# 20 kg six-axis industrial robot arm

## Who needs it and why
Mid-size factories that load machine tools and stack goods by hand. They want one floor-mounted arm that covers a whole cell and costs less than two years of a worker's wage.

## What it must do
- Carry 20 kg, gripper included, with its centre up to 100 mm ahead of the tool face and 80 mm off its axis.
- Reach 1,850 mm from the base's turning axis to the wrist centre.
- Turn at least 280° at the base, 180° at the shoulder, 160° at the elbow, 320° in wrist roll and 200° in wrist bend.
- Move at 110°/s or more at base, shoulder and elbow, and 240°/s or more at the wrist.
- Return to a taught point within ±0.1 mm.
- Hold its load when power fails.
- If the controller fails at full speed and load, the arm itself must stop the base, shoulder and elbow. Cheap parts may be spent.
- Bring compressed air (0.5 to 0.7 MPa) to the upper arm for the gripper.

## What it must fit
- Floor: four M16 anchors on a 350 mm square.
- Tool: ISO 9409-1-50-4-M6.
- Supply: 220 V, 5.6 kW, through a separate controller cabinet whose cable unplugs at the arm.
- Shipping: 260 kg at most, and no more than 1,200 mm high when folded.

## Where it works
- Dry, dusty workshops: IP50, 0 to 45 °C.

## Business
- 1,000 arms a year.
- Selling price about 12,000 dollars without the controller.
- Processes and suppliers are open.

# The design

## What the stretched arm asks of its joints

I split the reach into 170 mm from the base axis (J1) to the shoulder (J2), 730 mm of lower arm, and a forearm 945 mm long that lies 100 mm off the elbow axis (J3): 170 + 730 + √(945² + 100²) = 1,850 mm. The tool face is 150 mm past the wrist centre, so the load's centre is 1,925 mm from J2 and about 1,195 mm from J3.

- J2: the load asks 20 x 9.81 x 1.925 = 378 N m. The links beyond J2, about 76 kg, add an estimated 580, so 960 N m in all.
- J3: 20 x 9.81 x 1.195 = 234 N m, plus an estimated 160 for the links. With the offsets it comes to about 400 N m.
- J4 (roll) and J5 (bend): 20 x 9.81 x √(0.25² + 0.08²) = 52 N m, and about 56 with the wrist's own weight.
- J6 (tool): 20 x 9.81 x 0.08 = 16 N m.

| Joint | Needs, N m | Motor x ratio x efficiency, N m | Reducer rated, N m |
|---|---|---|---|
| J1 | only to accelerate | 7.2 x 144 x 0.8 = 829 | 980 |
| J2 | 960 | 14.3 x 121 x 0.85 = 1,471 | 1,080 |
| J3 | 400 | 4 x 121 x 0.85 = 411 | 412 |
| J4 | 56 | 1.27 x 80 x 0.7 = 71 | 76 |
| J5 | 56 | 1.27 x 80 x 0.7 = 71 | 63 |
| J6 | 16 | 0.64 x 50 x 0.7 = 22 | 25 |

J1 to J3 get cycloidal reducers, which bear shocks. The wrist gets light strain wave units with crossed roller bearings. The J4 bearing carries the forearm and load, about 320 N m of the 580 it allows.

## One arm on one side, with the forearm over the base

| Choice | Alternative | Why it loses |
|---|---|---|
| Lower arm on one side of the turret | Two cheeks with a second bearing | The J2 reducer's bearings allow 2,940 N m of tilt, and in normal moves J1 puts in 2,450 at most. The second cheek is cost without need |
| No balancer, 3 kW motor at J2 | Gas spring that takes half of 960 N m | On a 150 mm lever it pushes 3.2 kN and adds pivots and seals that wear. Motor and reducer hold the load without it |
| J1 motor beside the axis, geared 3 to 1 | Motor on the axis | It would stand where the cables must rise |
| J5 motor beside its reducer, with a belt | Motor on the J5 axis | Behind the reducer, the 130 mm motor would stand about 130 mm out of the fork's side |
| Aluminium lower arm | Iron | Some 14 kg would become 37, and J2 would hold about 1,030 of 1,080 N m |

The lower arm stands to the right of the turret, while the forearm runs in the robot's middle plane, 100 mm from the face of the J2 reducer. The load therefore hardly tilts that reducer at rest.

## Leaving the middle free for cables

J1's reducer has a 66 mm bore. A steel tube with a 52 mm bore leads both harnesses up through it and gives the grease seal its track. At J4 a belt of ratio 1.6 drives a hollow reducer, and a tube shields the cables from its fast shaft. At J5 the side opposite the reducer turns on a hollow trunnion, so J6's cables cross there.

In the base, two free coils, 800 and 700 mm between their clips, take up the turn of J1. Sleeved loops do the same at J2 and J3. J2's motor cable has four 2.5 mm² cores for 13.4 A and two thin ones for the brake, which keep it to 10 mm across.

## When the controller fails

Buffers stop J1 to J3 just past their limits, struck end on. I estimate overruns of 390, 540 and 105 J, and 50, 110 and 14 kN on the buffers.

J2 is the hard case. A lug on the arm reaches over the reducer and meets buffers 124 mm from the axis. Each buffer's steel block stands square to the blow and lies against a shoulder of the turret. In the arm the blow gives about 110 kN x 0.124 m / 170 cm³ = 80 MPa, against a yield of 165. The lug's root, 54 x 45 mm, gets 110 kN x 26 mm / 22 cm³ = 130 MPa before its notch is counted, so it isn't shown to hold, and softer stops must relieve it.

When power fails, spring brakes hold. The closest is J3, with 5 x 121 = 605 N m against 400.

## Iron below, aluminium above

Base and turret don't load J2, so they can be iron, which is stiff and cheap. The large housings beyond are aluminium. The price aim and 1,000 a year favour sand casting: patterns are cheap, and sand cores form closed hollows, which a steel die can't. The shapes need 1.5° of draft and 3 to 5 mm of stock on machined faces.

| Pieces | Material | Process |
|---|---|---|
| Base, turret | ductile iron | sand cast, milled |
| Lower arm, elbow housing, forearm tube, fork, wrist housing | A356-T6 | sand cast round cores, machined |
| J4 housing, forearm hub, bearing cap, two pulleys | 6061-T6 | turned |
| J6 housing | 6061-T6 | milled |
| Centre gear, J1 pinion | 16MnCr5 | turned, hobbed, hardened, ground |
| J2 and J3 input shafts | 42CrMo4 | turned |
| Cable tubes, trunnion, tool flange, J6 coupling | C45 | turned |
| Stop dog, stop blocks, jack block | C45 | milled from flat bar |
| Connector plate, motor plates, cable brackets, end washers | S235 | laser cut; brackets bent |
| Arm hatch; bottom cover | 5052-H32; DX51D | laser cut |
| Domes, socket cap | ABS | injection moulded |
| Fork covers | A380 | die cast |
| Gaskets | NBR, foam | die cut |
| Encoder board | FR4 | etched and fitted |

Motors with brakes and absolute encoders, reducers, belts, seals, buffers, plugs and screws are bought.

## Building and servicing it

1. The turret with the J1 reducer goes onto the base and is bolted from below.
2. The J2 reducer, stops and motors follow, then the lower arm.
3. The elbow comes complete with the J3 and J4 drives. The hub and forearm follow.
4. The wrist is built and wired on the bench, and its cables are drawn through the forearm.
5. The arm harness, covers and grease come last. A gauge key in slots at each joint sets zero.

The domes and fork covers come off to reach the J3, J4 and J5 motors and the belts. The J1 shaft seal can only be renewed from below, because its seat opens only downward.

## Check against the brief

| Target | Verdict |
|---|---|
| 20 kg at the stated offset | To be tested. On estimated masses J3 holds about 400 of 410 N m and J5 56 of 63, too close to call before the parts are weighed |
| Reach 1,850 mm | Met: 1,850 |
| Turning ranges | Met: 310°, 205°, 185°, 360°, 230° |
| Speeds | To be tested. Set for 122°/s and more at J1 to J3 and 273°/s and more at the wrist, but there the motors run past rated speed and give less torque |
| ±0.1 mm | To be tested. Gear play at J1 gives 0.16 / 90 / 48 x 1,850 = 0.07 mm. The reducer there adds 0.54 mm for each arc minute of lost motion, a figure its maker must give |
| Holds without power | Met: brakes hold at least 1.5 times the load |
| Stops a runaway | Missed: by the sums, crashes tilt the J1 and J2 reducers 5.6 and 2.6 times as hard as they allow, and those aren't cheap parts. The stop itself is still to be tested |
| Air | Not shown. The fittings take 1.0 MPa, but the 6 mm PU hose must still be chosen for 0.7 MPa at 45 °C |
| Anchors, tool face | Met: four 18 mm holes on a 350 mm square; four M6 on a 50 mm circle, pilots 63 and 31.5 mm |
| 220 V, 5.6 kW | To be tested. Motor ratings add up to 6.5 kW, so they can't all run at full power together, and the controller must cap the sum |
| Unplugs at the arm | Met: multipole socket on the base |
| 260 kg; 1,200 mm folded | Met: 230 kg; about 1,045 mm |
| IP50, 0 to 45 °C | To be tested. NBR seals and ABS covers suit the range. Servo motors are usually rated at 40 °C, so their torque at 45 must be looked up, above all for J3 |
| 1,000 a year | Not shown. The processes suit it, but hours for machining and assembly have to be worked out |
| Price | Not costed: quotes must be added up before release. Sand castings, laser-cut plates, the single arm and the missing balancer serve it |

Weak spots still open:
- J3 has almost no lasting torque to spare when stretched out, and J2's reducer works at 89% of its rating there. If the parts weigh more than estimated, J3 needs a larger motor and reducer.
- J2's peak of 2,700 N m also tilts the J1 bearings, which allow 2,450. The controller must keep normal moves below that. Its limit of 24.6 A at J2 lets the 2,700 through, and must drop well below 22 A, as the weight at the shoulder tilts them too, and friction adds to J2's torque when it brakes.
- Behind the connector plate the cables lie on a radius of 23 mm, where 30 is usual. They don't move there, but the cable maker must agree to it, or the box must get deeper.

## Crashes the reducers can't take

A J2 crash tilts the J1 bearings far harder, by 110 kN x 0.124 m = 13,600 N m. Afterwards they and the arm's lug need checking, and the buffer and its block's screws are renewed. A J1 crash tilts the J2 reducer by up to 50 kN x 0.154 m = 7,700 N m, against 2,940 allowed, so that reducer needs the same check.

The model that follows still has the short buffers. Before its release J1 and J2 must get longer, softer stops, and larger reducers if these would take more than the 30° and 25° that J1 and J2 turn beyond the brief. To spare the reducers, the stops may push with 2,940 / 0.154 = 19 kN at J1 and 2,450 / 0.124 = 20 kN at J2. Even at a steady force, J1's 390 J then take 20 mm, which is 8° at each end, and twice as much if the force climbs evenly from nothing. At J2 the falling arm pushes on with up to 960 N m, so 540 J take 540 / (2,450 - 960) = 0.36 rad, which is 21° or 45 mm. A force that climbs evenly won't do there, as its mean of 1,225 N m is hardly more than the weight's 960. Such stops at both ends would take 42°, more than J2's 25°, so a larger J1 reducer is likely. Still to be worked out are a buffer that yields so steadily, its room beside the horn and the arm's lug, and what a motor that drives on adds over the longer way.

design.py (build123d, millimetres) builds the pieces and their assembly, and ends with product, the parts list, where each made piece names the folder of its shop programs. Its other words: bodies: what moves as one, the first standing still; joins: how the copies of a body hold; joints: a tree, each at 0 in the pose drawn; couples: gears, screws, belts and cables; order: each copy with the way it comes from, and how far; show: about six seconds of the product at work; stands: false if it is held, hung or bolted down; mounted: what a wall, door or bench holds; yearly: how many are made in a year; spec: the ratings, loads, sizes and flows of such a product; drives: what moves each axis; tools: tool points with their payload; unit: two parts of one bought reducer or screw; harnesses: wires and cables with their ends, holds and runs, cut to length; tolerances: datums, sizes and fits that matter, by piece. Part 1 of 4:

FILE: design.py
"""Six-axis industrial robot arm, 20 kg at 1,850 mm, folded for shipping and facing +y."""

from bisect import bisect
from functools import cache
from itertools import accumulate
from math import acos, asin, atan2, copysign, cos, degrees, hypot, pi, radians, sin, tan
from typing import NamedTuple

from build123d import *


# ---- Axes. Zero is lower arm upright, forearm level, flange in line.
J2_AHEAD, J2_HEIGHT, ARM_LENGTH, J4_OFFSET = 170, 495, 730, 100
FOREARM_LENGTH, WRIST_LENGTH = 945, 150
POSE = {"J1": -3, "J2": 63.5, "J3": -75, "J4": 30, "J5": -60, "J6": 0}
# Buffers stop J1 to J3 just past their limits. The controller limits the wrist, and keeps it off the base and the floor.
LIMITS = {"J1": (-155, 155), "J2": (-140, 65), "J3": (-75, 110), "J4": (-180, 180), "J5": (-115, 115), "J6": (-360, 360)}

# ---- Shop standards
STOCK, UPRIGHT_STOCK, DRAFT = 3, 5, 1.5  # machining stock on castings, more where the pattern gets draft; degrees
REAM_STOCK = 0.25
PLAY, WIDE_PLAY = 0.04, 0.1  # off spigots; off the large ones that go into castings
PITCH = {3: 0.5, 4: 0.7, 5: 0.8, 6: 1, 8: 1.25, 10: 1.5, 12: 1.75, 16: 2}
CLEARANCE = {3: 3.4, 4: 4.5, 5: 5.5, 6: 6.6, 8: 9, 10: 11, 12: 13.5}
CAP_HEAD = {3: (5.5, 2.5), 4: (7, 3), 5: (8.5, 4), 6: (10, 5), 8: (13, 6), 10: (16, 8), 12: (18, 10)}  # ISO 4762: head, key
WASHERS = {4: (4.3, 8, 0.5), 5: (5.1, 8.8, 1.6), 6: (6.4, 12, 1.6), 8: (8.4, 16, 1.6), 10: (10.5, 20, 2), 12: (13, 24, 2.5)}  # bore, outside, thickness: ISO 7092 M4, DIN 7980 M5, ISO 7089
DOWEL_LENGTH = {4: 12, 6: 16, 8: 20}  # ISO 8734 m6, by diameter: half is pressed in, half lies in a slot of the next piece
DOWEL_OVER, DOWEL_UNDER, DOWEL_PLAY = 0.01, 0.01, 0.03  # the pin over its size, the reamed hole under it, the slot over it
MARK, MARK_DEEP, WRIST_MARK, WRIST_MARK_DEEP = 8, 4, 5, 1.5  # a slot on each side of each joint: at zero a gauge key drops into both
SQUEEZED = 0.8  # what is left of a gasket or a face O-ring when fitted
KEY_LENGTH, KEY_SEAT, KEY_WAY = {5: 16, 6: 25}, {5: 3, 6: 3.5}, {5: 2.3, 6: 2.8}  # DIN 6885, by width


class Servo(NamedTuple):
    """A housed AC servo motor. Lengths run from the flange's face."""
    frame: float
    pilot: float
    pilot_high: float
    pcd: float
    screw: int
    flange: float
    shaft: float
    shaft_long: float
    key: int
    key_at: float
    rotor: float
    stator_end: float
    brake_end: float
    length: float
    cap: float
    power_at: float
    signal_at: float


class Cycloid(NamedTuple):
    """A single-crank cycloidal reducer. Lengths run from the carrier's output face."""
    body: float
    flange: float
    pcd: float
    screws: int
    screw: int
    case_from: float
    flange_from: float
    flange_to: float
    length: float
    carrier: float
    out_pcd: float
    out_screw: int
    crank: float
    bore: float
    crank_to: float
    ratio: int
    throw: float
    grease_angle: float


class Wave(NamedTuple):
    """A closed strain wave unit with a crossed roller bearing. Lengths run from the output face."""
    body: float
    flange: float
    pcd: float
    screw: int
    flange_from: float
    flange_to: float
    length: float
    output: float
    out_pcd: float
    out_screws: int
    out_screw: int
    shaft: float
    bore: float
    shaft_to: float
    in_pcd: float
    in_screw: int
    ratio: int


# ---- Bought drives
J1_MOTOR = Servo(130, 110, 6, 145, 8, 14, 22, 55, 6, 38, 70, 122, 155, 206, 76, 100, 188)
J2_MOTOR = Servo(130, 110, 6, 145, 8, 14, 22, 55, 6, 38, 80, 135, 167, 205, 84, 100, 185)  # short-frame type with a large rotor
J3_MOTOR = Servo(80, 70, 3, 90, 6, 9, 19, 35, 6, 20, 42, 140, 182, 214, 72, 160, 197)
WRIST_MOTOR = Servo(60, 50, 3, 70, 5, 7, 14, 30, 5, 19, 30, 80, 104, 130, 54, 93, 116)  # J4 and J5
J6_MOTOR = Servo(60, 50, 3, 70, 5, 7, 14, 30, 5, 19, 30, 53, 73, 100, 54, 64, 81)
J1_UNIT = Cycloid(204, 250, 230, 14, 10, 6, 6, 63, 73, 176, 142, 12, 96, 66, 96, 48, 1.2, 90)
J2_UNIT = Cycloid(190, 230, 211, 16, 10, 4, 54, 68, 78, 160, 124, 12, 56, 36, 76, 121, 0.5, 90)
J3_UNIT = Cycloid(160, 190, 175, 16, 8, 4, 13, 27, 65, 134, 104, 10, 52, 36, 64, 121, 0.4, -90)
J4_UNIT = Wave(115, 147, 132, 5, 14, 25, 57.5, 97, 72, 12, 5, 54, 36, 64.5, 45, 4, 50)  # size 32
J5_UNIT = Wave(90, 115, 102, 6, 15, 24, 48.5, 76, 57, 12, 4, 28, 12, 54.5, 20, 3, 80)  # size 25
J6_UNIT = Wave(74, 95, 84, 3, 11, 19, 44.5, 62, 46, 8, 4, 38, 24, 50.5, 31, 3, 50)  # size 20
# The forearm and its load hang on the crossed roller bearing of J4 with 320 N m; it allows 580 running, and some 3,600 at rest.
FACE_RING, FACE_GROOVE, TUBE_RING, J3_RING = (116, 2.5), (115, 123), (62, 2), (70, 1.5)  # O-rings: bore, cord
OUTLET_RING, PILOT_CORD, GREASE_WAY, LIP_SEAL = (14, 2), 1.5, 7, 5  # O-rings at the grease outlets and on pilots; the way through a carrier; its seal's section
CARRIER_SCREWS, WAVE_SCREWS, INPUT_SCREWS = 12, 12, 6
# Buffers are struck end on. An overrun at full speed, load and reach (390, 540 and 105 J) crushes one with about 50, 110 and 14 kN, and it is then renewed.
J1_BUFFER, J2_BUFFER, J3_BUFFER = (50, 30, 10, 14), (32, 18, 8, 14), (30, 30, 8, 12)  # diameter, height, stud, its length
SOCKET_HIGH, POWER_SHELL, SIGNAL_SHELL = 16, 23, 17  # M23 and M17 motor sockets
PLUG_HIGH, PLUG_TAIL = 30, 36  # angled plugs: motor face to cable, socket's axis to the cable's exit

# ---- Base
FOOT_HIGH, FOOT_PITCH, FOOT_LOBE, FOOT_LOBE_PITCH, FOOT_WAIST = 28, 350, 42, 336, 376
FLARE = [(182, 27), (159, 47), (142, 78), (131, 115), (125, 158)]  # radius, height
BASE_WALL, BEAD, BASE_SHOULDER, BASE_BOSS, BASE_TOP = 12, 129, 180, 196, 193
DECK_UNDER, J1_FACE = 165, 190
BOX_WIDE, BOX_HIGH, BOX_FACE, BOX_MID = 220, 160, -236, 81
BOX_WINDOW = (196, 134, 30)
HORN_WIDE, HORN_WALL, HORN_BACK, HORN_TOP, HORN_CROWN = 120, 16, -200, 245, 130
ANVIL_ROOT, ANVIL_NOSE, ANVIL_TO = 47, 21, -141  # the wedge on the horn that the J1 buffers meet
DRAIN_AT, DRAIN_SUNK = 172.5, 4  # grease drain of J1
BOTTOM_COVER, BOTTOM_THICK, BOTTOM_SUNK = 359, 2, 6  # shuts the bell under the coils of the harnesses
GASKET, PANEL, PANEL_HIGH = 1.5, 5, 156
CAP_AT, CAP_FLANGE, CAP_BOX, CAP_HIGH, SHELL = (-19, -1), (148, 104), (142, 72), 18, 3
SOCKET_BODY, SOCKET_FLANGE, SOCKET_BACK = (122, 34), (132, 54), 18
SOCKET_WAYS = {"J1": -50, "J2": -33, "J3": -16, "J4": -1, "J5": 14, "J6": 29, "signal": 47}
AIR_IN, AIR_THREAD, SPARE_AT, SPARE_THREAD = (83, 3), 14, (80, -32), 20  # the spare entry is for the cable of a tool
EARTH_AT = (86, 44)
BOARD, BOARD_AT, BOARD_POST = (150, 44, 1.6), (0, 42), 8
BASE_POST = 80

# ---- Turret
TURRET_UNDER, TURRET_PARTING, RIM_TOP, DRUM_TOP, RIM, DRUM = 253, 266, 273, 335, 141, 134
GEAR_ROOM, GEAR_ROOF, PINION_ROOM, PINION_FLOOR = 198, 320, 76, 286
LUG_REACH, LUG_WIDE, LUG_ANGLE, LUG_FROM, LUG_TO = 168, 44, 27, 260, 282
EYE_SEAT, LEDGE_EYE = (32, 1.5), 357  # spot faces for DIN 580 M12 eye bolts; the ledge covers one lug, and takes that bolt in its side
MODULE, PINION_TEETH, WHEEL_TEETH, BACKLASH = 2, 30, 90, 0.08
GEAR_DISTANCE, J1_MOTOR_ANGLE = MODULE * (PINION_TEETH + WHEEL_TEETH) / 2, 192
LEDGE, LEDGE_UNDER, LEDGE_TOP, LEDGE_BOSS = 134, 340, 379, 55
WALL_DISC, WALL_BOSS, WALL_LEFT, WALL_RIGHT, J2_FACE = 127, 96, -22, 54, 100
PEDESTAL = [(250, -70, 51, 60, 228), (335, -60, 51, 62, 236), (400, -27, 50, 66, 260), (470, 4, 49, 62, 284)]  # z, x from, to, y from, to
RIB_AT, RIB_ROOT, RIB = 35, 92, [(325, -118, 26), (400, -112, 23), (556, 44, 17)]  # z, rear edge, thickness
RIB_WINDOW = (-48, 52, 402)  # from, to, top
EYE_AT, EYE_THICK, EYE_HIGH, EYE_RADIUS = 39, 17, 141, 23
STOP_BLOCK, STOP_BUFFER_AT = (38, 50, 46), (-5, 27)
J2_OVERRUN, STOP_ALONG = 7, 129  # degrees past the limits at which a buffer is half crushed; how far out along the arm's lug the blocks stand
STOP_PAD, STOP_SUNK, STOP_SHOULDER, STOP_SINK = 84, 8, 16, (17.5, 11)  # each block lies between two shoulders, which take the blow
DOG, DOG_CORNER, DOG_AT, DOG_SUNK, DOG_BUFFER_AT, DOG_SINK = (36, 54, 66), 7, 154, 6, 39, (20, 16)  # J1 stop, in a pocket under the turret
SEAL, SEAL_LEAD, TUBE_LONG, TUBE_SPIGOT = (60, 80, 8), (2, 6), 167, 24  # lead as in DIN 3760
GROMMET, GROMMET_HOLES = (68, 74, 5), [((10, 5), 28), ((-13, -12), 22)]  # seat, rim, depth; a hole for each harness
TURRET_POST = 60

# ---- Lower arm: along it, inner face, outer face, half width
ARM_ROWS = [(-101, 130, 184, 12), (-97, 130, 186, 31), (-88, 129, 190, 51), (-70, 128, 198, 74), (-40, 126, 209, 94), (0, 124, 219, 102),
            (70, 126, 229, 97), (150, 140, 235, 85), (240, 150, 237, 76), (330, 154, 235, 72), (450, 153, 227, 70), (560, 146, 216, 69),
            (640, 136, 205, 70), (735, 130, 190, 72)]
ARM_WALL, ARM_FULL, HUB, HUB_POCKET, HUB_FLOOR = 10, 4.5, 97, 154, 122
ARM_THROAT = [(20, 136, 208, 74), (80, 138, 218, HUB_POCKET / 2)]  # the hollow leaves the hub as wide as its pocket, so that the side walls taper evenly
J3_FACE, HEAD_FLANGE, HEAD, HEAD_TOP, HEAD_SLANT, HEAD_POCKET, HEAD_FLOOR = 117, 96, 88, 174, 12, 130, 135
ARM_LUG, ARM_LUG_ANGLE, ARM_LUG_TIP = (101, 146, 54), 8, 63  # radius from, to, width
WEB_FACE, WEB_TOP, WEB_FOOT, WEB_COVE = 99, 134, (66, 66), 10  # the web that ties that lug to the hub, clear of the stop blocks
HEAD_LUG, HEAD_LUG_ANGLE, J3_STOP_RADIUS, J3_STOP_AT = 30, -72.5, 137, 119  # the lug that carries the J3 buffers
HATCH_AT, HATCH_FACE, HATCH, HATCH_THICK, HATCH_WINDOW = 530, 223, (62, 76), 8, (46, 38)
HUB_POST, SHORT_POST, CLIP_BOSS = 40, 25, 167

# ---- Elbow
BARREL, BARREL_LEFT, BARREL_RIGHT, BARREL_WALL, BARREL_MOUTH = 119, -120, 115, 9, 99
J3_MOTOR_FACE, ELBOW_REAR, ELBOW_FRONT, ELBOW_WAIST, ELBOW_NOSE, ELBOW_ROOM = 22, -115, 125, 113, 110.5, 93.5
GLAND_AT, GLAND_BOSS, GLAND_THREAD, GLAND_HIGH = 120, 40, 36, 33
AIR_OUT, AIR_BOSS, AIR_FACE = 150, 22, -114
PAD_FACE, PAD_MID, PAD_FROM, PAD_TO, PAD_HIGH, PAD_PLUG = -124, -18, -46, 74, 70, 48
J3_OVERRUN, ELBOW_LUG, ELBOW_LUG_TAIL = 3, (19, 22), (46, 108)  # degrees past the limits; width and thickness of the two stop lugs, and where their backs run out
ELBOW_LUG_FROM = {-1: 107, 1: 112}  # rear and front
DOME_GASKET, FOAM_SQUEEZED = 2, 0.7
SIDE_DOME = [(BARREL, 0), (116, 16), (104, 56), (90, 80), (52, 99), (0, 101)]  # radius, depth
# rear dome: depth, half width, bottom, top, fullness above and below, widest line
REAR_DOME = [(0, 103, 42, 202, (2.1, 3.6), 88), (38, 71, 43, 186, (3, 2.2), 122), (65, 67, 45, 180, (3.2, 2.3), 122), (76, 58, 58, 172, (3.4, 3), 122)]
REAR_CROWN = 9
REAR_OPENING = [(-84, 80, 10), (84, 80, 10), (70, 140, 30), (42, 184, 30), (-42, 184, 30), (-70, 140, 30)]
J4_SEAT, J4_PILOT, J4_FLANGE_THICK, J4_POST, MOTOR_PLATE = 165, 192, 12, 30, 5

# ---- Belts: 5 mm pitch, round teeth
BELT_PITCH, BELT_LINE, BELT_BACK, GROOVE, GROOVE_DEEP, PULLEY_FACE = 5, 0.57, 1.2, 3, 2.2, 11
J4_BELT = (40, 25, 56, 57.5, 9)  # teeth at the reducer, at the motor, on the belt; centres; width
J5_BELT = (24, 24, 85, 152.5, 8)
PULLEY_FROM, PULLEY_HUB, BELT_AT = 9, 8, 23.5  # from the motor's face

# ---- Forearm, from the J3 axis
J4_FACE = J4_SEAT + J4_UNIT.flange_to
TUBE_FROM, TUBE_TO, TUBE_WALL = 210, 660, 7
TUBE_REAR, TUBE_FRONT = (104, 164, 14, 96), (92, 152, 14, 84)  # tube, flange, its thickness, pilot; wide enough for a straight driver beside the tube

# ---- Fork and wrist, from the wrist centre
FORK_ROOT, FORK_NOSE, FORK_TAIL, FORK_TAIL_AT, FORK_RIM = TUBE_TO - FOREARM_LENGTH, 70, 54, -175, 11
FORK_LEFT, FORK_RIGHT, FORK_GAP, FORK_THROAT = -96, 64, 50, -88
J5_FACE, J5_MOTOR_FACE, CAP_SEAT, CAP_PILOT, CLIP_SEAT = -45, -83, 58, 86, 59
COVER_GASKET, COVER_HIGH, COVER_WALL = 1, 23, 2.5
WRIST_HALF, WRIST_BACK, WRIST_HIGH, WRIST_FRONT, WRIST_ROOM = 48, 56, 104, 72, 68
TRUNNION_SEAT, TRUNNION_FLANGE, BEARING_AT, BEARING = 42, 84, 54, (40, 52, 7)  # 6808
JOURNAL, BEARING_SEAT, END_FLOAT = BEARING[0] + 0.01, BEARING[1], 0.5  # k6, H7, and room for the outer ring to float
J6_FACE, J6_PLATE, J6_RING, J6_CORD = 136, 10, (77, 79, 10), 2
ARM_BUNDLE, TURRET_BUNDLE, MOTOR_BUNDLE, WRIST_BUNDLE, J6_BUNDLE = 22, 19, 15, 14, 4  # cable clips


# ---- Planes that look out of a link, and patterns on them
def above(z, x=0, y=0):
    return Plane((x, y, z), (1, 0, 0), (0, 0, 1))


def below(z, x=0, y=0):
    return Plane((x, y, z), (1, 0, 0), (0, 0, -1))


def right(x, y=0, z=0):
    return Plane((x, y, z), (0, 1, 0), (1, 0, 0))


def left(x, y=0, z=0):
    return Plane((x, y, z), (0, 1, 0), (-1, 0, 0))


def front(y, x=0, z=0):
    return Plane((x, y, z), (1, 0, 0), (0, 1, 0))


def rear(y, x=0, z=0):
    return Plane((x, y, z), (1, 0, 0), (0, -1, 0))


def polar(radius, angle):
    return radius * cos(radians(angle)), radius * sin(radians(angle))


def ring(pcd, count, start=0.0):
    return [polar(pcd / 2, start + 360 * k / count) for k in range(count)]


def grid(wide, high, at=(0, 0)):
    return [(at[0] + i * wide / 2, at[1] + j * high / 2) for i, j in ((1, 1), (-1, 1), (-1, -1), (1, -1))]


def swung(points, angle, shift=0.0):
    c, s = polar(1, angle)
    return [((u + shift) * c - v * s, (u + shift) * s + v * c) for u, v in points]


def motor_ring(motor):
    return ring(motor.pcd, 4, 45)


def case_ring(unit):
    return ring(unit.pcd, unit.screws if isinstance(unit, Cycloid) else WAVE_SCREWS)


def output_ring(unit):
    count = CARRIER_SCREWS if isinstance(unit, Cycloid) else unit.out_screws
    return ring(unit.out_pcd, count, 180 / count)


def output_dowel(unit):
    return -unit.out_pcd / 2, 0


def grease_way(unit):
    return polar(unit.crank / 2 + 5, unit.grease_angle)


def shifted(points, du, dv):
    return [(u + du, v + dv) for u, v in points]


def input_ring(unit):
    return ring(unit.in_pcd, INPUT_SCREWS, 30)


# ---- Machined features. Heights are measured out of the side's plane.
class Seat(NamedTuple):
    """A round face or bore. cored: the opening that is there already; boss: a spigot left standing; lead: the chamfer at the mouth of a fit."""
    name: str
    d: float
    floor: float = 0
    top: float = 0
    at: tuple = (0, 0)
    cored: float = 0
    boss: float = 0
    lead: float = 0


class Flat(NamedTuple):
    """An oblong face."""
    name: str
    wide: float
    high: float
    at: tuple = (0, 0)
    floor: float = 0
    top: float = 2 * STOCK
    corner: float = 25


class Slot(NamedTuple):
    """A slot on a ray from at; near and far are the centres of its round ends."""
    name: str
    wide: float
    near: float
    far: float
    angle: float
    floor: float
    top: float = 0
    at: tuple = (0, 0)


class Track(NamedTuple):
    """An oblong groove for an O-ring, by its centre line."""
    name: str
    wide: float
    high: float
    corner: float
    d: float
    floor: float


class Holes(NamedTuple):
    """Drilled holes. thread: the tapped depth; sink: diameter and depth of a counterbore."""
    name: str
    points: list
    d: float
    depth: float
    top: float = 0
    thread: float = 0
    pitch: float = 0
    sink: tuple = ()
    reamed: float = 0

    @property
    def drill(self):
        return round(self.d) - REAM_STOCK if self.reamed else self.d - self.pitch


class Side(NamedTuple):
    """All that is cut from one direction."""
    name: str
    plane: Plane
    features: list


def tapped(name, points, size, thread, top=0.0, pitch=0.0, sink=()):
    pitch = pitch or PITCH[size]
    return Holes(name, points, size, thread + 3 * pitch, top, thread, pitch, sink)


def through(name, points, size, depth, top=0.0, sink=()):
    return Holes(name, points, CLEARANCE[size], depth + 1, top, sink=sink)


def face_groove(top=0.0):
    return Seat("O-ring groove", FACE_GROOVE[1], top - SQUEEZED * FACE_RING[1], top, boss=FACE_GROOVE[0])


def ring_seat(bore, cord, top):
    """A recess for an O-ring at the mouth of a pilot."""
    return Seat("O-ring seat", round(bore + 2.5 * cord), top - SQUEEZED * cord, top, cored=bore - 8)


def dowel_holes(points, d, top=0.0):
    return Holes("dowel hole", points, d - DOWEL_UNDER, DOWEL_LENGTH[d] / 2 + 3, top, reamed=DOWEL_LENGTH[d] / 2 + 1)


def dowel_slot(spot, d, top=0.0, centre=(0, 0)):
    """A dowel's seat in the mating piece: close across, and free toward the pilot."""
    angle = degrees(atan2(spot[1] - centre[1], spot[0] - centre[0]))
    return Slot("dowel slot", d + DOWEL_PLAY, -0.5, 0.5, angle, top - DOWEL_LENGTH[d] / 2 - 1, top, spot)


def zero_mark(wide, start, end, angle, floor, top=0.0, at=(0, 0)):
    return Slot("zero mark", wide, start + wide / 2, end, angle, floor, top, at)


def grease_port(name, points, depth, top=0.0, sink=()):
    return Holes(name, points, 10, depth, top, 11 + sum(sink[1:]), 1, sink)


# ---- Hole patterns
PANEL_HOLES, CAP_HOLES, SOCKET_HOLES = grid(190, 136), grid(133, 89), grid(116, 44)
BOARD_HOLES, CELL_HOLDERS = grid(142, 34), [(-33, 11.5), (33, 11.5)]
HOLDER_HOLES = [(x + side * 23.24, y - side * 6) for x, y in CELL_HOLDERS for side in (1, -1)]  # Keystone 2460 AA holder
DOWEL_HOLES = [(146, 150), (-146, -150)]
BASE_POSTS, BASE_EARTH_AT, BOTTOM_HOLES = [(-60, 68), (-5, 90)], (89, 0), ring(346, 6)
J1_TUBE_HOLES, WHEEL_HOLES = ring(76, 4, 45), ring(81, 6)
J1_MOTOR_AT = polar(GEAR_DISTANCE, J1_MOTOR_ANGLE)
TURRET_CLIP_AT, TURRET_POSTS, CLIP_PAD = (100, 4), [(-14, -62), (-24, 42)], 338
GREASE_PADS, J2_GREASE = [(72, -48)], [(0, 74)]  # grease goes in on the motor's side of each reducer, and out through its carrier
LUG_HOLES = grid(*polar(2 * LUG_REACH, LUG_ANGLE))
J1_GREASE, CLIP_HOLES, OPEN_LUGS = (shifted(points, -J1_MOTOR_AT[0], -J1_MOTOR_AT[1]) for points in (GREASE_PADS, (TURRET_CLIP_AT, *TURRET_POSTS), (*LUG_HOLES[:2], LUG_HOLES[3])))
STOP_HOLES, DOG_HOLES = [(8, -13), (8, 13)], [(0, -15), (0, 15)]
# Each J2 stop block stands square to the flank of the arm's lug, so that the blow runs along it into its shoulder
STOP_BESIDE = (ARM_LUG[2] + J2_BUFFER[1] + STOP_BLOCK[1]) / 2
STOP_ANGLES = {side: 90 + ARM_LUG_ANGLE + limit + side * J2_OVERRUN for side, limit in ((1, LIMITS["J2"][1]), (-1, LIMITS["J2"][0]))}
STOP_SEATS = [(swung([(STOP_ALONG, side * STOP_BESIDE)], a)[0], a) for side, a in STOP_ANGLES.items()]  # middle, angle
HATCH_HOLES, HUB_POST_AT, HATCH_CLIP_AT = grid(44, 58), (22, 30), (5, HATCH_AT)
SIDE_DOME_HOLES = ring(218, 6, -11)
REAR_DOME_HOLES = [(-70, 57), (70, 57), (-82, 138), (82, 138)]
PAD_HOLES = grid(71, 49, (1, PAD_MID))
BRACKET_HOLES, BRACKET_AT = [(-9, -27), (9, -27)], -11  # from the forearm's axis
BRACKET_WIDE, BRACKET_FOOT, BRACKET_LONG, BRACKET_THICK, BRACKET_CLIP = 30, 23, 56, 3, 44
J4_HOUSING_HOLES, J4_POSTS, J4_TUBE_HOLES = ring(206, 8, 22.5), grid(104, 20, (0, 50)), ring(46, 3, 90)
TUBE_REAR_HOLES, TUBE_FRONT_HOLES = ring(144, 8, 22.5), ring(136, 8, 22.5)
J4_DOWEL, TUBE_DOWEL, J6_DOWELS = (103, 0), (66, 0), [(20, 46), (-10, -46)]
J5_MOTOR_AT, J5_PLATE, J5_PLATE_HOLES = -J5_BELT[3], (98, 62), [(-42, 9), (42, 18), (42, -18), (-42, -9)]  # the front pair stands between the runs of the belt
JACK_AT, JACK_BLOCK, JACK_HOLES, JACK_HIGH = -92, (12, 30, 9), [(0, -9), (0, 9)], 3.5
COVER_HOLES = [polar(FORK_NOSE - 5.5, a) for a in (-95, -32, 32, 95)] + [(-93, -56), (-93, 56)] + swung([polar(FORK_TAIL - 5.5, a) for a in (-125, 125)], 0, FORK_TAIL_AT)
BEARING_CAP_HOLES, TRUNNION_HOLES, J6_HOLES, FORK_CLIPS = ring(97, 6, 30), ring(75, 6, 30), grid(78, 86), [(FORK_THROAT - 10, v) for v in (17, -17)]

# ---- What is cut on the castings
BASE_SIDES = [
    Side("foot", below(0), [
        Flat("foot", 440, 480, (0, 20)),
        Holes("anchor holes for M16", grid(FOOT_PITCH, FOOT_PITCH), 18, FOOT_HIGH + 1),
        Holes("dowel holes", DOWEL_HOLES, 8, FOOT_HIGH + 3, reamed=FOOT_HIGH + 1),
        Seat("recess of the bottom cover", BOTTOM_COVER + 1, -BOTTOM_SUNK, cored=328),
        tapped("bottom cover screws", BOTTOM_HOLES, 5, 8, -BOTTOM_SUNK),
        Seat("underside of the deck", 200, -DECK_UNDER, STOCK + 1 - DECK_UNDER, cored=54),
        ring_seat(*TUBE_RING, -DECK_UNDER),
        tapped("cable tube and earth screws", [*J1_TUBE_HOLES, BASE_EARTH_AT], 5, 11, -DECK_UNDER),
        tapped("clip posts", BASE_POSTS, 6, 12, -DECK_UNDER)]),
    Side("top", above(BASE_TOP), [
        Seat("boss", BASE_BOSS + 8, 0, STOCK, cored=54),
        Seat("carrier pilot", J1_UNIT.carrier, J1_FACE - BASE_TOP, cored=54, lead=0.8),
        face_groove(J1_FACE - BASE_TOP),
        Seat("cable tube pilot", TUBE_RING[0], DECK_UNDER - BASE_TOP - 1, J1_FACE - BASE_TOP, cored=54, lead=0.5),
        through("carrier screws", output_ring(J1_UNIT), 12, J1_FACE - DECK_UNDER, J1_FACE - BASE_TOP),
        dowel_holes([output_dowel(J1_UNIT)], 8, J1_FACE - BASE_TOP),
        Holes("grease way", [grease_way(J1_UNIT)], GREASE_WAY, J1_FACE - DRAIN_AT + 2, J1_FACE - BASE_TOP),
        zero_mark(MARK, -ANVIL_TO - MARK, 18 - ANVIL_TO, -90, HORN_TOP - MARK_DEEP - BASE_TOP, HORN_TOP - BASE_TOP)]),
    Side("connector box", rear(BOX_FACE, 0, BOX_MID), [
        Flat("panel face", 260, 200, top=8),
        tapped("panel screws", PANEL_HOLES, 6, 14)]),
    Side("front", front(BEAD, 0, DRAIN_AT), [grease_port("grease drain", [(0, 0)], BEAD - grease_way(J1_UNIT)[1], 1, (13, DRAIN_SUNK + 1))])]
TURRET_SIDES = [
    Side("underside", below(TURRET_UNDER), [
        Flat("case face", 300, 400, (0, -45), top=STOCK),
        Seat("case pilot", J1_UNIT.body, -12, cored=GEAR_ROOM - 2, lead=1),
        Seat("seal seat", SEAL[1], TURRET_UNDER - GEAR_ROOF - SEAL[2] - 1, TURRET_UNDER - GEAR_ROOF, cored=62, lead=1),
        Seat("grommet seat", GROMMET[0], TURRET_UNDER - DRUM_TOP - 1, TURRET_UNDER - GEAR_ROOF - SEAL[2], cored=62),
        tapped("case screws", case_ring(J1_UNIT), 10, 21),
        Flat("pocket of the stop dog", DOG[0] + WIDE_PLAY, DOG[1] + 1, (0, -DOG_AT), -DOG_SUNK, 0, DOG_CORNER - 1),
        tapped("stop dog", shifted(DOG_HOLES, 0, -DOG_AT), 12, 23, -DOG_SUNK),
        zero_mark(MARK, DRUM + 1, RIM + 4, 90, TURRET_UNDER - RIM_TOP - 3),
        tapped("lifting lugs, right through", LUG_HOLES, 12, LUG_TO - LUG_FROM + 2 * PITCH[12], TURRET_UNDER - LUG_FROM)]),
    Side("motor ledge", above(LEDGE_TOP, *J1_MOTOR_AT), [
        Flat("ledge", 150, 150, top=STOCK),
        Seat("motor pilot", J1_MOTOR.pilot, -8, cored=PINION_ROOM, lead=0.8),
        face_groove(),
        tapped("motor screws", motor_ring(J1_MOTOR), 8, 19),
        tapped("cable clips", CLIP_HOLES, 6, 12, CLIP_PAD + 2 - LEDGE_TOP, sink=(20, 2)),
        *[Seat("eye bolt seat", EYE_SEAT[0], LUG_TO - EYE_SEAT[1] - LEDGE_TOP, LUG_TO - LEDGE_TOP, spot) for spot in OPEN_LUGS],
        tapped("grease inlet", J1_GREASE, 10, 23, CLIP_PAD + 2 - LEDGE_TOP, 1, (20, 2))]),
    Side("reducer side", right(WALL_RIGHT, J2_AHEAD, J2_HEIGHT), [
        Seat("rim", 2 * WALL_DISC + 8, 0, STOCK, cored=220),
        *[Seat("stop pad", 130, 0, STOCK, at) for at, _ in STOP_SEATS],
        Seat("flange recess", J2_UNIT.flange + 2, J2_FACE - J2_UNIT.flange_to - WALL_RIGHT, cored=184),
        Seat("case pilot", J2_UNIT.body, J2_FACE - J2_UNIT.length - 2 - WALL_RIGHT, J2_FACE - J2_UNIT.flange_to - WALL_RIGHT, cored=104, lead=1),
        tapped("case screws", case_ring(J2_UNIT), 10, 19, J2_FACE - J2_UNIT.flange_to - WALL_RIGHT),
        *[Slot("seat of a stop block", STOP_BLOCK[1] + WIDE_PLAY, -23, 23, a, -STOP_SUNK, at=at) for at, a in STOP_SEATS],
        tapped("stop blocks", [p for at, a in STOP_SEATS for p in shifted(swung(STOP_HOLES, a), *at)], 10, 17.5, -STOP_SUNK),
        zero_mark(MARK, J2_UNIT.flange / 2 - 4, WALL_DISC + 2, 90 + ARM_LUG_ANGLE, -MARK_DEEP),
        Holes("lifting eye", [(0, EYE_HIGH)], 18, EYE_THICK + 3, EYE_AT + EYE_THICK / 2 + 1 - WALL_RIGHT)]),
    Side("motor side", left(WALL_LEFT, J2_AHEAD, J2_HEIGHT), [
        Seat("motor face", 2 * WALL_BOSS + 2, 0, 12, cored=104),
        Seat("motor pilot", J2_MOTOR.pilot, -8, cored=104, lead=0.8),
        face_groove(),
        tapped("motor screws", motor_ring(J2_MOTOR), 8, 19),
        tapped("fourth eye bolt", [(J1_MOTOR_AT[1] - J2_AHEAD, J2_HEIGHT - LEDGE_EYE)], 12, 23.3, WALL_LEFT - J1_MOTOR_AT[0] + LEDGE / 2 + 1, sink=(EYE_SEAT[0], 2.7))._replace(depth=26),
        grease_port("grease inlet", J2_GREASE, 36)])]
ARM_OUTLETS, ARM_DOWELS = ([(spot(J2_UNIT), -3), (shifted([spot(J3_UNIT)], 0, -ARM_LENGTH)[0], J2_FACE - J3_FACE - 3)] for spot in (grease_way, output_dowel))
ARM_SIDES = [
    Side("joint faces", left(J2_FACE - 3), [
        Flat("tip of the stop lug", 80, 70, polar(sum(ARM_LUG[:2]) / 2, -90 - ARM_LUG_ANGLE), J2_FACE - 3 - ARM_LUG_TIP, J2_FACE + 3 - ARM_LUG_TIP, 10),
        Seat("hub face", 2 * HUB + 4, 0, STOCK + 1),
        Seat("J2 carrier pilot", J2_UNIT.carrier, -3, lead=0.8),
        Seat("head face", 2 * HEAD_FLANGE + 4, J2_FACE - J3_FACE - 3, J2_FACE - J3_FACE + STOCK + 1, (0, -ARM_LENGTH), boss=150),
        Seat("head spigot", 154, J2_FACE - J3_FACE, J2_FACE - J3_FACE + STOCK + 1, (0, -ARM_LENGTH)),
        Seat("J3 carrier pilot", J3_UNIT.carrier, J2_FACE - J3_FACE - 3, J2_FACE - J3_FACE, (0, -ARM_LENGTH), lead=0.8),
        through("J2 carrier screws", output_ring(J2_UNIT), 12, HUB_FLOOR + STOCK - J2_FACE, -3),
        through("J3 carrier screws", [(u, v - ARM_LENGTH) for u, v in output_ring(J3_UNIT)], 10, HEAD_FLOOR + STOCK - J3_FACE, J2_FACE - J3_FACE - 3),
        *[dowel_holes([spot], 8, top) for spot, top in ARM_DOWELS],
        *[ring_seat(*OUTLET_RING, top)._replace(at=spot) for spot, top in ARM_OUTLETS],
        zero_mark(MARK, ARM_LUG[0] + 10, ARM_LUG[1] + 2, -90 - ARM_LUG_ANGLE, J2_FACE - 3 - ARM_LUG_TIP - MARK_DEEP, J2_FACE - 3 - ARM_LUG_TIP),
        zero_mark(MARK, HEAD_FLANGE - 6, HEAD_FLANGE + 4, 0, J2_FACE - J3_FACE - 15, J2_FACE - J3_FACE - 3, (0, -ARM_LENGTH))]),
    Side("outer side", right(HATCH_FACE), [
        Flat("hatch face", HATCH[0] + 8, HATCH[1] + 6, (0, HATCH_AT), corner=10),
        Seat("hub floor", HUB_POCKET - 4, HUB_FLOOR - HATCH_FACE, HUB_FLOOR + STOCK + 1 - HATCH_FACE),
        Seat("head floor", HEAD_POCKET - 4, HEAD_FLOOR - HATCH_FACE, HEAD_FLOOR + STOCK + 1 - HATCH_FACE, (0, ARM_LENGTH)),
        tapped("hatch screws", [(u, v + HATCH_AT) for u, v in HATCH_HOLES], 5, 10),
        tapped("clip post", [HUB_POST_AT], 6, 12, HUB_FLOOR - HATCH_FACE),
        Seat("boss of the clip", 26, CLIP_BOSS - HATCH_FACE, CLIP_BOSS + 3 - HATCH_FACE, HATCH_CLIP_AT),
        tapped("clip under the hatch", [HATCH_CLIP_AT], 6, 12, CLIP_BOSS - HATCH_FACE),
        *[grease_port("grease outlet", [(u, -v)], 24, floor - HATCH_FACE) for ((u, v), _), floor in zip(ARM_OUTLETS, (HUB_FLOOR, HEAD_FLOOR))]])]
ELBOW_SIDES = [
    Side("reducer end", right(BARREL_RIGHT), [
        Seat("barrel end", 2 * BARREL + 2, 0, 22, cored=180),
        Seat("gland boss", 2 * GLAND_BOSS + 4, 0, 18, (0, GLAND_AT)),
        Seat("flange recess", J3_UNIT.flange + 2, J3_FACE - J3_UNIT.flange_to - BARREL_RIGHT, cored=154),
        Seat("case pilot", J3_UNIT.body, J3_FACE - J3_UNIT.length - 1 - BARREL_RIGHT, J3_FACE - J3_UNIT.flange_to - BARREL_RIGHT, cored=130, lead=1),
        Seat("motor pilot", J3_MOTOR.pilot, J3_MOTOR_FACE - STOCK - 1 - BARREL_RIGHT, J3_MOTOR_FACE + 21 - BARREL_RIGHT, cored=64, lead=0.5),
        tapped("case screws", case_ring(J3_UNIT), 8, 19, J3_FACE - J3_UNIT.flange_to - BARREL_RIGHT),
        zero_mark(MARK, J3_UNIT.flange / 2 - 4, BARREL + 2, 0, -MARK_DEEP),
        tapped("cable gland", [(0, GLAND_AT)], GLAND_THREAD, 36, pitch=1.5)]),
    Side("motor end", left(BARREL_LEFT), [
        Seat("dome face", 2 * BARREL + 8, 0, 2 * STOCK, cored=2 * BARREL_MOUTH),
        Seat("motor face", 116, BARREL_LEFT - J3_MOTOR_FACE, BARREL_LEFT - J3_MOTOR_FACE + STOCK, cored=J3_MOTOR.pilot),
        ring_seat(*J3_RING, BARREL_LEFT - J3_MOTOR_FACE),
        Seat("air boss", 2 * AIR_BOSS + 8, BARREL_LEFT - AIR_FACE, 0, (0, -AIR_OUT)),
        tapped("motor screws", motor_ring(J3_MOTOR), 6, 13, BARREL_LEFT - J3_MOTOR_FACE),
        tapped("dome screws", SIDE_DOME_HOLES, 5, 12),
        tapped("air outlet", [(0, -AIR_OUT)], AIR_THREAD, 16, BARREL_LEFT - AIR_FACE, 1)]),
    Side("front", front(ELBOW_FRONT, 0, J4_OFFSET), [
        Seat("J4 face", 2 * ELBOW_NOSE + 2, 0, STOCK, cored=180),
        Seat("J4 pilot", J4_PILOT, -5, cored=180, lead=0.8),
        tapped("J4 housing screws", J4_HOUSING_HOLES, 6, 18),
        dowel_holes([J4_DOWEL], 6)]),
    Side("rear", rear(ELBOW_REAR), [
        Flat("dome face", 212, 184, (0, 126), top=STOCK),
        Flat("pad", 150, 96, (14, PAD_MID), ELBOW_REAR - PAD_FACE, ELBOW_REAR - PAD_FACE + STOCK),
        tapped("dome and bracket screws", REAR_DOME_HOLES + [(u, v + J4_OFFSET) for u, v in BRACKET_HOLES], 5, 12),
        tapped("pad holes", PAD_HOLES, 6, 10, ELBOW_REAR - PAD_FACE),
        grease_port("grease inlet", [(PAD_PLUG, PAD_MID)], 66, ELBOW_REAR - PAD_FACE)])]
TUBE_SIDES = [
    Side(name, plane, [
        Seat("flange", flange + 10, 0, 2 * STOCK, cored=tube - 2 * TUBE_WALL - 2),
        Seat("pilot", pilot, -5, cored=tube - 2 * TUBE_WALL - 2, lead=0.8),
        Seat("back of the flange", flange + 10, -thick - 8, -thick, boss=tube + 10),
        ring_seat(pilot, PILOT_CORD, 0),
        dowel_slot(TUBE_DOWEL, 6),
        through("flange screws", holes, screw, thick)])
    for name, plane, (tube, flange, thick, pilot), holes, screw in (
        ("elbow end", rear(TUBE_FROM), TUBE_REAR, TUBE_REAR_HOLES, 8), ("fork end", front(TUBE_TO), TUBE_FRONT, TUBE_FRONT_HOLES, 6))]
FORK_SIDES = [
    Side("belt side", left(FORK_LEFT), [
        Flat("cover face", 320, 156, (-80, 0)),
        Seat("reducer seat", J5_UNIT.flange + 1, FORK_LEFT - J5_FACE + J5_UNIT.flange_from, FORK_LEFT - J5_FACE + J5_UNIT.flange_from + STOCK, cored=80),
        Seat("reducer pilot", J5_UNIT.body, FORK_LEFT + FORK_GAP - 1, FORK_LEFT - J5_FACE + J5_UNIT.flange_from, cored=80, lead=0.5),
        ring_seat(J5_UNIT.body, PILOT_CORD, FORK_LEFT - J5_FACE + J5_UNIT.flange_from),
        Flat("motor ledge", 134, 65, (J5_MOTOR_AT + 15, 0), FORK_LEFT - J5_MOTOR_FACE, FORK_LEFT - J5_MOTOR_FACE + STOCK, 10),  # runs out behind the belt tension screw, for its key
        Holes("reducer screws", case_ring(J5_UNIT), 6, 12.5, FORK_LEFT - J5_FACE + J5_UNIT.flange_from, 12.2, PITCH[6]),
        tapped("motor plate and jack", swung(J5_PLATE_HOLES, 180, -J5_MOTOR_AT) + swung(JACK_HOLES, 0, JACK_AT), 4, 9, FORK_LEFT - J5_MOTOR_FACE),
        tapped("cover screws", COVER_HOLES, 4, 8)]),
    Side("bearing side", right(FORK_RIGHT), [
        Flat("cover face", 320, 156, (-80, 0)),
        Seat("cap seat", 112, CAP_SEAT - FORK_RIGHT, cored=80),
        Seat("cap pilot", CAP_PILOT, FORK_GAP - FORK_RIGHT - 1, CAP_SEAT - FORK_RIGHT, cored=80, lead=0.5),
        ring_seat(CAP_PILOT, PILOT_CORD, CAP_SEAT - FORK_RIGHT),
        zero_mark(WRIST_MARK, FORK_NOSE - 3, FORK_NOSE + 3, 0, FORK_GAP - FORK_RIGHT - 1),
        tapped("cap screws", BEARING_CAP_HOLES, 4, 10, CAP_SEAT - FORK_RIGHT),
        tapped("cover screws", COVER_HOLES, 4, 8),
        Flat("seat of the clips", 30, 64, (FORK_CLIPS[0][0], 0), CLIP_SEAT - FORK_RIGHT, CAP_SEAT + STOCK - FORK_RIGHT, 10),
        tapped("cable clips", FORK_CLIPS, 6, 13, CLIP_SEAT - FORK_RIGHT)]),
    Side("root", rear(FORK_ROOT), [
        Seat("spigot end", TUBE_FRONT[1] + 10, 4, 4 + 2 * STOCK, cored=30),
        Seat("flange", TUBE_FRONT[1] + 10, 0, 4, boss=TUBE_FRONT[3] - PLAY),
        dowel_holes([TUBE_DOWEL], 6),
        tapped("flange screws", TUBE_FRONT_HOLES, 6, 19),
        tapped("bracket screws", BRACKET_HOLES, 5, 11, 4)])]
WRIST_SIDES = [
    Side("reducer side", left(-WRIST_HALF), [
        Flat("side", 164, 140, (10, 0)),
        Seat("output pilot", J5_UNIT.output, -WRIST_HALF - J5_FACE, lead=0.5),
        through("output screws", output_ring(J5_UNIT), 4, 12, -WRIST_HALF - J5_FACE),
        dowel_holes([output_dowel(J5_UNIT)], 4, -WRIST_HALF - J5_FACE)._replace(depth=13)]),
    Side("trunnion side", right(WRIST_HALF), [
        Flat("side", 164, 140, (10, 0)),
        Seat("trunnion pilot", TRUNNION_FLANGE, TRUNNION_SEAT - WRIST_HALF, cored=60, lead=0.5),
        Seat("opening", 66, WRIST_ROOM / 2 - WRIST_HALF - 4, TRUNNION_SEAT - WRIST_HALF, cored=60),
        Seat("screw seat", 65.6, -WRIST_HALF - 36, -WRIST_HALF - 30),
        zero_mark(WRIST_MARK, WRIST_FRONT - 12, WRIST_FRONT + STOCK + 1, 0, -WRIST_MARK_DEEP),
        tapped("trunnion screws", TRUNNION_HOLES, 4, 10, TRUNNION_SEAT - WRIST_HALF)]),
    Side("front", front(WRIST_FRONT), [
        Flat("J6 face", 124, 132),
        Track("O-ring groove", *J6_RING, 3, -SQUEEZED * J6_CORD),
        dowel_holes(J6_DOWELS, 4),
        tapped("J6 housing screws", J6_HOLES, 5, 12)])]

# ---- Turned pieces: radius, height, chamfer
J1_TUBE = [(26, -5, 2), (44, -5, 0.5), (44, 0, 0.5), (31 - PLAY / 2, 0), (31 - PLAY / 2, TUBE_SPIGOT - 2), (SEAL[0] / 2, TUBE_SPIGOT),
           (SEAL[0] / 2, TUBE_LONG - SEAL_LEAD[1]), (SEAL[0] / 2 - SEAL_LEAD[0], TUBE_LONG), (26, TUBE_LONG, 1)]
J4_TUBE = [(14, -3, 1), (27, -3, 0.5), (27, 0), (17 - PLAY / 2, 0), (17 - PLAY / 2, 22), (16.5, 23), (16.5, 112, 0.5), (14, 112, 1)]
WHEEL = [(J1_UNIT.crank / 2, -3, 0.5), (55, -3, 0.5), (55, 6, 1), (MODULE * (WHEEL_TEETH + 2) / 2, 6, 0.5), (MODULE * (WHEEL_TEETH + 2) / 2, 26, 0.5),
         (76, 26), (72, 14), (J1_UNIT.bore / 2, 14, 0.5), (J1_UNIT.bore / 2, 0, 0.5), (J1_UNIT.crank / 2, 0)]
PINION_TO, PINION_FACE, PINION_WASHER = 89, 24, 77
PINION = [(11, 8, 0.5), (20, 8, 0.5), (20, PINION_TO - PINION_FACE, 1), (MODULE * (PINION_TEETH + 2) / 2, PINION_TO - PINION_FACE, 0.5),
          (MODULE * (PINION_TEETH + 2) / 2, PINION_TO, 0.5), (17, PINION_TO, 0.5), (17, PINION_WASHER), (11, PINION_WASHER, 0.5)]
J2_SHAFT_TO, J3_SHAFT_TO, SHAFT_KEY_BACK, WASHER = 77, 67, 17, (32, 4)
J2_SHAFT = [(11, 8, 0.5), (18 - PLAY / 2, 8, 0.5), (18 - PLAY / 2, J2_SHAFT_TO, 1), (11, J2_SHAFT_TO, 0.5)]
J3_SHAFT = [(9.5, 5, 0.5), (18 - PLAY / 2, 5, 0.5), (18 - PLAY / 2, J3_SHAFT_TO, 1), (9.5, J3_SHAFT_TO, 0.5)]
J4_HOUSING = [(88, -4), ((J4_PILOT - WIDE_PLAY) / 2, -4, 0.8), ((J4_PILOT - WIDE_PLAY) / 2, 0), (109.5, 0, 0.5), (109.5, J4_FLANGE_THICK, 1), (95, J4_FLANGE_THICK),
              (78, J4_SEAT - ELBOW_FRONT), (J4_UNIT.body / 2, J4_SEAT - ELBOW_FRONT, 0.8), (J4_UNIT.body / 2, 0, 0.5), (88, 0)]
HUB_THICK = TUBE_FROM - J4_FACE
FOREARM_HUB = [(J4_UNIT.output / 2, -3, 0.5), (TUBE_REAR[1] / 2, -3, 1), (TUBE_REAR[1] / 2, HUB_THICK, 0.5), ((TUBE_REAR[3] - WIDE_PLAY) / 2, HUB_THICK),
               ((TUBE_REAR[3] - WIDE_PLAY) / 2, HUB_THICK + 4, 0.8), (17, HUB_THICK + 4, 0.5), (17, 0, 0.5), (J4_UNIT.output / 2, 0)]
J4_PULLEY_TO, J5_PULLEY_TO = 17.5, 12.5
TRUNNION = [(16, 0, 2), (TRUNNION_FLANGE / 2 - PLAY / 2, 0, 0.5), (TRUNNION_FLANGE / 2 - PLAY / 2, 6, 0.5), (21.5, 6), (21.5, BEARING_AT - TRUNNION_SEAT),
            (JOURNAL / 2, BEARING_AT - TRUNNION_SEAT), (JOURNAL / 2, 20, 0.5), (16, 20, 2)]
BEARING_CAP = [(BEARING_SEAT / 2, -5, 0.5), (CAP_PILOT / 2 - PLAY, -5, 0.5), (CAP_PILOT / 2 - PLAY, 0), (53.5, 0), (53.5, 5, 0.5), (24, 5, 0.5), (24, 3 + END_FLOAT),
               (BEARING_SEAT / 2, 3 + END_FLOAT)]
COUPLING = [(7, -4, 0.5), (19, -4, 0.3), (19, 0), (12 - PLAY / 2, 0), (12 - PLAY / 2, 16, 0.5), (7, 16, 0.5)]
TOOL_THICK = WRIST_LENGTH - J6_FACE  # ISO 9409-1-50-4-M6: pilots 63 h8 and 31.5 H7, pin hole 6 H7
TOOL_FLANGE = [(J6_UNIT.output / 2, -3, 0.5), (34, -3, 0.5), (34, TOOL_THICK - 7, 0.5), (31.5, TOOL_THICK - 7), (31.5, TOOL_THICK, 0.5), (15.75, TOOL_THICK, 0.5),
               (15.75, TOOL_THICK - 6), (0, TOOL_THICK - 6), (0, 0), (J6_UNIT.output / 2, 0)]

J1_TUBE_SIDES = [Side("flange", below(-5), [through("flange screws", J1_TUBE_HOLES, 5, 5)])]
J4_TUBE_SIDES = [Side("flange", below(-3), [through("flange screws", J4_TUBE_HOLES, 4, 3)])]
WHEEL_SIDES = [Side("web", above(14), [through("crank screws", WHEEL_HOLES, 6, 14)])]
J4_HOUSING_SIDES = [
    Side("front", above(J4_SEAT - ELBOW_FRONT), [tapped("reducer screws", case_ring(J4_UNIT), 5, 11), zero_mark(MARK, J4_UNIT.flange / 2 + 1, 90, -90, -12)]),
    Side("back", below(0), [through("flange screws", J4_HOUSING_HOLES, 6, J4_FLANGE_THICK), tapped("motor posts", J4_POSTS, 6, 12), dowel_slot(J4_DOWEL, 6)])]
HUB_SIDES = [
    Side("front", above(HUB_THICK + 4), [
        through("output screws", output_ring(J4_UNIT), 5, HUB_THICK + 4, sink=(10, 12)),
        tapped("tube screws", TUBE_REAR_HOLES, 8, HUB_THICK + 6, -4),
        tapped("cable tube screws", J4_TUBE_HOLES, 4, 11),
        dowel_holes([TUBE_DOWEL], 6, -4)]),
    Side("back", below(0), [dowel_holes([output_dowel(J4_UNIT)], 4), zero_mark(MARK, J4_UNIT.flange / 2 + 1, TUBE_REAR[1] / 2 + 4, 90, -9, 3)])]
J4_PULLEY_SIDES = [Side("teeth", above(J4_PULLEY_TO), [through("input screws", input_ring(J4_UNIT), 4, J4_PULLEY_TO)])]
J5_PULLEY_SIDES = [Side("teeth", above(J5_PULLEY_TO), [through("input screws", input_ring(J5_UNIT), 3, J5_PULLEY_TO)])]
TRUNNION_SIDES = [Side("flange", below(0), [through("flange screws", TRUNNION_HOLES, 4, 6)])]
BEARING_CAP_SIDES = [Side("flange", above(5), [through("flange screws", BEARING_CAP_HOLES, 4, 5), tapped("jacking holes", ring(98, 2), 4, 6.5)])]
COUPLING_SIDES = [Side("flange", below(-4), [through("input screws", input_ring(J6_UNIT), 3, 4)])]
J6_MARK_ANGLE = -75
TOOL_SIDES = [
    Side("tool face", above(TOOL_THICK), [
        through("output screws", output_ring(J6_UNIT), 4, TOOL_THICK, sink=(8, 5)),
        tapped("tool screws", ring(50, 4, 45), 6, TOOL_THICK + 2),
        Holes("pin hole", [(0, -25)], 6, TOOL_THICK + 2, reamed=TOOL_THICK + 1)]),
    Side("back", below(0), [dowel_holes([output_dowel(J6_UNIT)], 4), zero_mark(WRIST_MARK, J6_UNIT.output / 2 - 4, 36, -J6_MARK_ANGLE, 0.5, 3)])]
J6_SEAT = J6_FACE - J6_UNIT.flange_to - WRIST_FRONT
J6_DOWELS_BELOW = [(u, -v) for u, v in J6_DOWELS]
J6_HOUSING_SIDES = [
    Side("motor side", below(0), [
        Seat("motor pilot", J6_MOTOR.pilot, -19, lead=0.5),
        tapped("motor screws", motor_ring(J6_MOTOR), 5, 11),
        through("flange screws", J6_HOLES, 5, J6_PLATE),
        dowel_holes(J6_DOWELS_BELOW[:1], 4)._replace(d=4 + DOWEL_PLAY, depth=8),
        dowel_slot(J6_DOWELS_BELOW[1], 4, centre=J6_DOWELS_BELOW[0])]),
    Side("reducer side", above(J6_SEAT), [
        Seat("round body", 150, J6_PLATE - J6_SEAT, boss=J6_UNIT.flange),
        Seat("reducer pilot", J6_UNIT.body, 18 - J6_SEAT, lead=0.5),
        zero_mark(WRIST_MARK, J6_UNIT.flange / 2 - 4, J6_UNIT.flange / 2 + 2, J6_MARK_ANGLE, -MARK_DEEP),
        tapped("reducer screws", case_ring(J6_UNIT), 3, 9)])]
STOP_SIDES = [
    Side("top", above(STOP_BLOCK[2]), [through("block screws", STOP_HOLES, 10, STOP_BLOCK[2], sink=STOP_SINK)]),
    *[Side(name, plane, [tapped("buffer stud", [(0, 0)], 8, 17)])
      for name, plane in (("first end", front(STOP_BLOCK[1] / 2, *STOP_BUFFER_AT)), ("second end", rear(-STOP_BLOCK[1] / 2, *STOP_BUFFER_AT)))]]
DOG_FACES = [right(DOG[0] / 2, 0, DOG_BUFFER_AT), left(-DOG[0] / 2, 0, DOG_BUFFER_AT)]
DOG_SIDES = [
    Side("top", above(DOG[2]), [through("dog screws", DOG_HOLES, 12, DOG[2], sink=DOG_SINK)]),
    Side("flank", DOG_FACES[0], [tapped("buffer studs", [(0, 0)], J1_BUFFER[2], DOG[0] + 3)])]
HEAD_LUG_FACES = [Plane(right(J3_STOP_AT, 0, ARM_LENGTH) * Rot(0, 0, HEAD_LUG_ANGLE) * Pos(J3_STOP_RADIUS, side * HEAD_LUG / 2) * Rot(-90 * side, 0, 0)) for side in (1, -1)]
JACK_SIDES = [
    Side("top", above(JACK_BLOCK[2]), [through("block screws", JACK_HOLES, 4, JACK_BLOCK[2])]),
    Side("edge", right(JACK_BLOCK[0] / 2, 0, JACK_HIGH), [tapped("jack screw", [(0, 0)], 4, JACK_BLOCK[0] + 1.5)])]


# ---- Modelling helpers
UP, DOWN = (Align.CENTER, Align.CENTER, Align.MIN), (Align.CENTER, Align.CENTER, Align.MAX)


def outline(points):
    """A face through corners (u, v), or (u, v, radius) where they are rounded."""
    with BuildSketch() as sketch:
        Polygon(*[p[:2] for p in points], align=None)
        for u, v, *radius in points:
            if radius:
                fillet(sketch.vertices().sort_by_distance((u, v, 0))[0], radius[0])
    return sketch.sketch


def broken(profile):
    """A turned profile with its chamfers drawn out."""
    points = []
    for k, (r, z, *edge) in enumerate(profile):
        for other in (profile[k - 1], profile[(k + 1) % len(profile)]) if edge else ():
            step = edge[0] / hypot(other[0] - r, other[1] - z)
            points.append((r + (other[0] - r) * step, z + (other[1] - z) * step))
        points += [] if edge else [(r, z)]
    return points


def revolved(points, plane=Plane.XY):
    """A round solid about the plane's normal, from corners (radius, height)."""
    with BuildPart() as solid:
        with BuildSketch(Plane.XZ):
            add(outline(points))
        revolve(axis=Axis.Z)
    return plane * solid.part


def rod(d, low, high, plane=Plane.XY):
    return Solid.make_cylinder(d / 2, high - low, plane.offset(low))


def drafted(sketch, plane, up, down=0.0, draft=DRAFT):
    """A prism that narrows both ways from its parting plane."""
    with BuildPart() as prism:
        for amount in filter(None, (up, -down)):
            extrude(plane * sketch, amount, taper=draft)
    return prism.part


def section(x, y0, y1, z0, z1, n, mid, slope=0.0):
    """A full ellipse across X: y0 to y1 wide at height mid, z0 to z1 high. n: 2 round, 6 nearly square, or (above, below). Both halves lean in by slope."""
    y, half, edges = (y0 + y1) / 2, (y1 - y0) / 2, []
    for high, power in zip((z1 - mid, z0 - mid), n if isinstance(n, tuple) else (n, n)):
        lean = slope * abs(high)
        turns = [k * pi / 400 for k in range(401)]
        rise = [abs(sin(t)) ** (2 / power) if 0 < k < 400 else 0 for k, t in enumerate(turns)]
        fine = [Vector(x, y + (half - lean * r) * copysign(abs(cos(t)) ** (2 / power), cos(t)), mid + high * r) for t, r in zip(turns, rise)]
        run = [0, *accumulate((b - a).length for a, b in zip(fine, fine[1:]))]
        spots = [(bisect(run, s := run[-1] * k / 12) - 1, s) for k in range(1, 12)]
        points = [fine[0], *(fine[i] + (fine[i + 1] - fine[i]) * ((s - run[i]) / (run[i + 1] - run[i])) for i, s in spots), fine[-1]]
        ways = [Vector(0, -lean, way * high).normalized() * (run[-1] / 12) for way in (1, -1)]
        edges.append(Edge.make_spline(points, ways, parameters=list(range(13)), scale=False))
    return Wire(edges)


def even(rows, count):
    """Rows at even steps, on curves that pass through the given ones and never overshoot them."""
    steps = [hypot(b[0] - a[0], max(abs(v - u) for u, v in zip(a[1:], b[1:]))) for a, b in zip(rows, rows[1:])]
    rates = [[(v - u) / h for u, v in zip(a, b)] for a, b, h in zip(rows, rows[1:], steps)]
    slopes = [rates[0], *([2 * p * q / (p + q) if p * q > 0 else 0 for p, q in zip(a, b)] for a, b in zip(rates, rates[1:])), rates[-1]]
    out = []
    for i in range(count):
        s, k = i * sum(steps) / (count - 1), 0
        while k < len(steps) - 1 and s > steps[k]:
            s, k = s - steps[k], k + 1
        t, h = s / steps[k], steps[k]
        out.append([(1 + 2 * t) * (1 - t) ** 2 * a + t * (1 - t) ** 2 * h * p + t * t * (3 - 2 * t) * b + t * t * (t - 1) * h * q
                    for a, b, p, q in zip(rows[k], rows[k + 1], slopes[k], slopes[k + 1])])
    return out


def flowing(rows, plane, count, draft=DRAFT):
    """A smooth solid along the plane's X through rows (x, y0, y1, z0, z1, fullness)."""
    return Solid.make_loft([plane * section(*r, (r[3] + r[4]) / 2, tan(radians(draft))) for r in even(rows, count)])


ALONG_Z, ALONG_Y, BACKWARD = Plane((0, 0, 0), (0, 0, 1), (0, 1, 0)), Plane((0, 0, 0), (0, 1, 0), (0, 0, 1)), Plane((0, 0, 0), (0, -1, 0), (0, 0, 1))
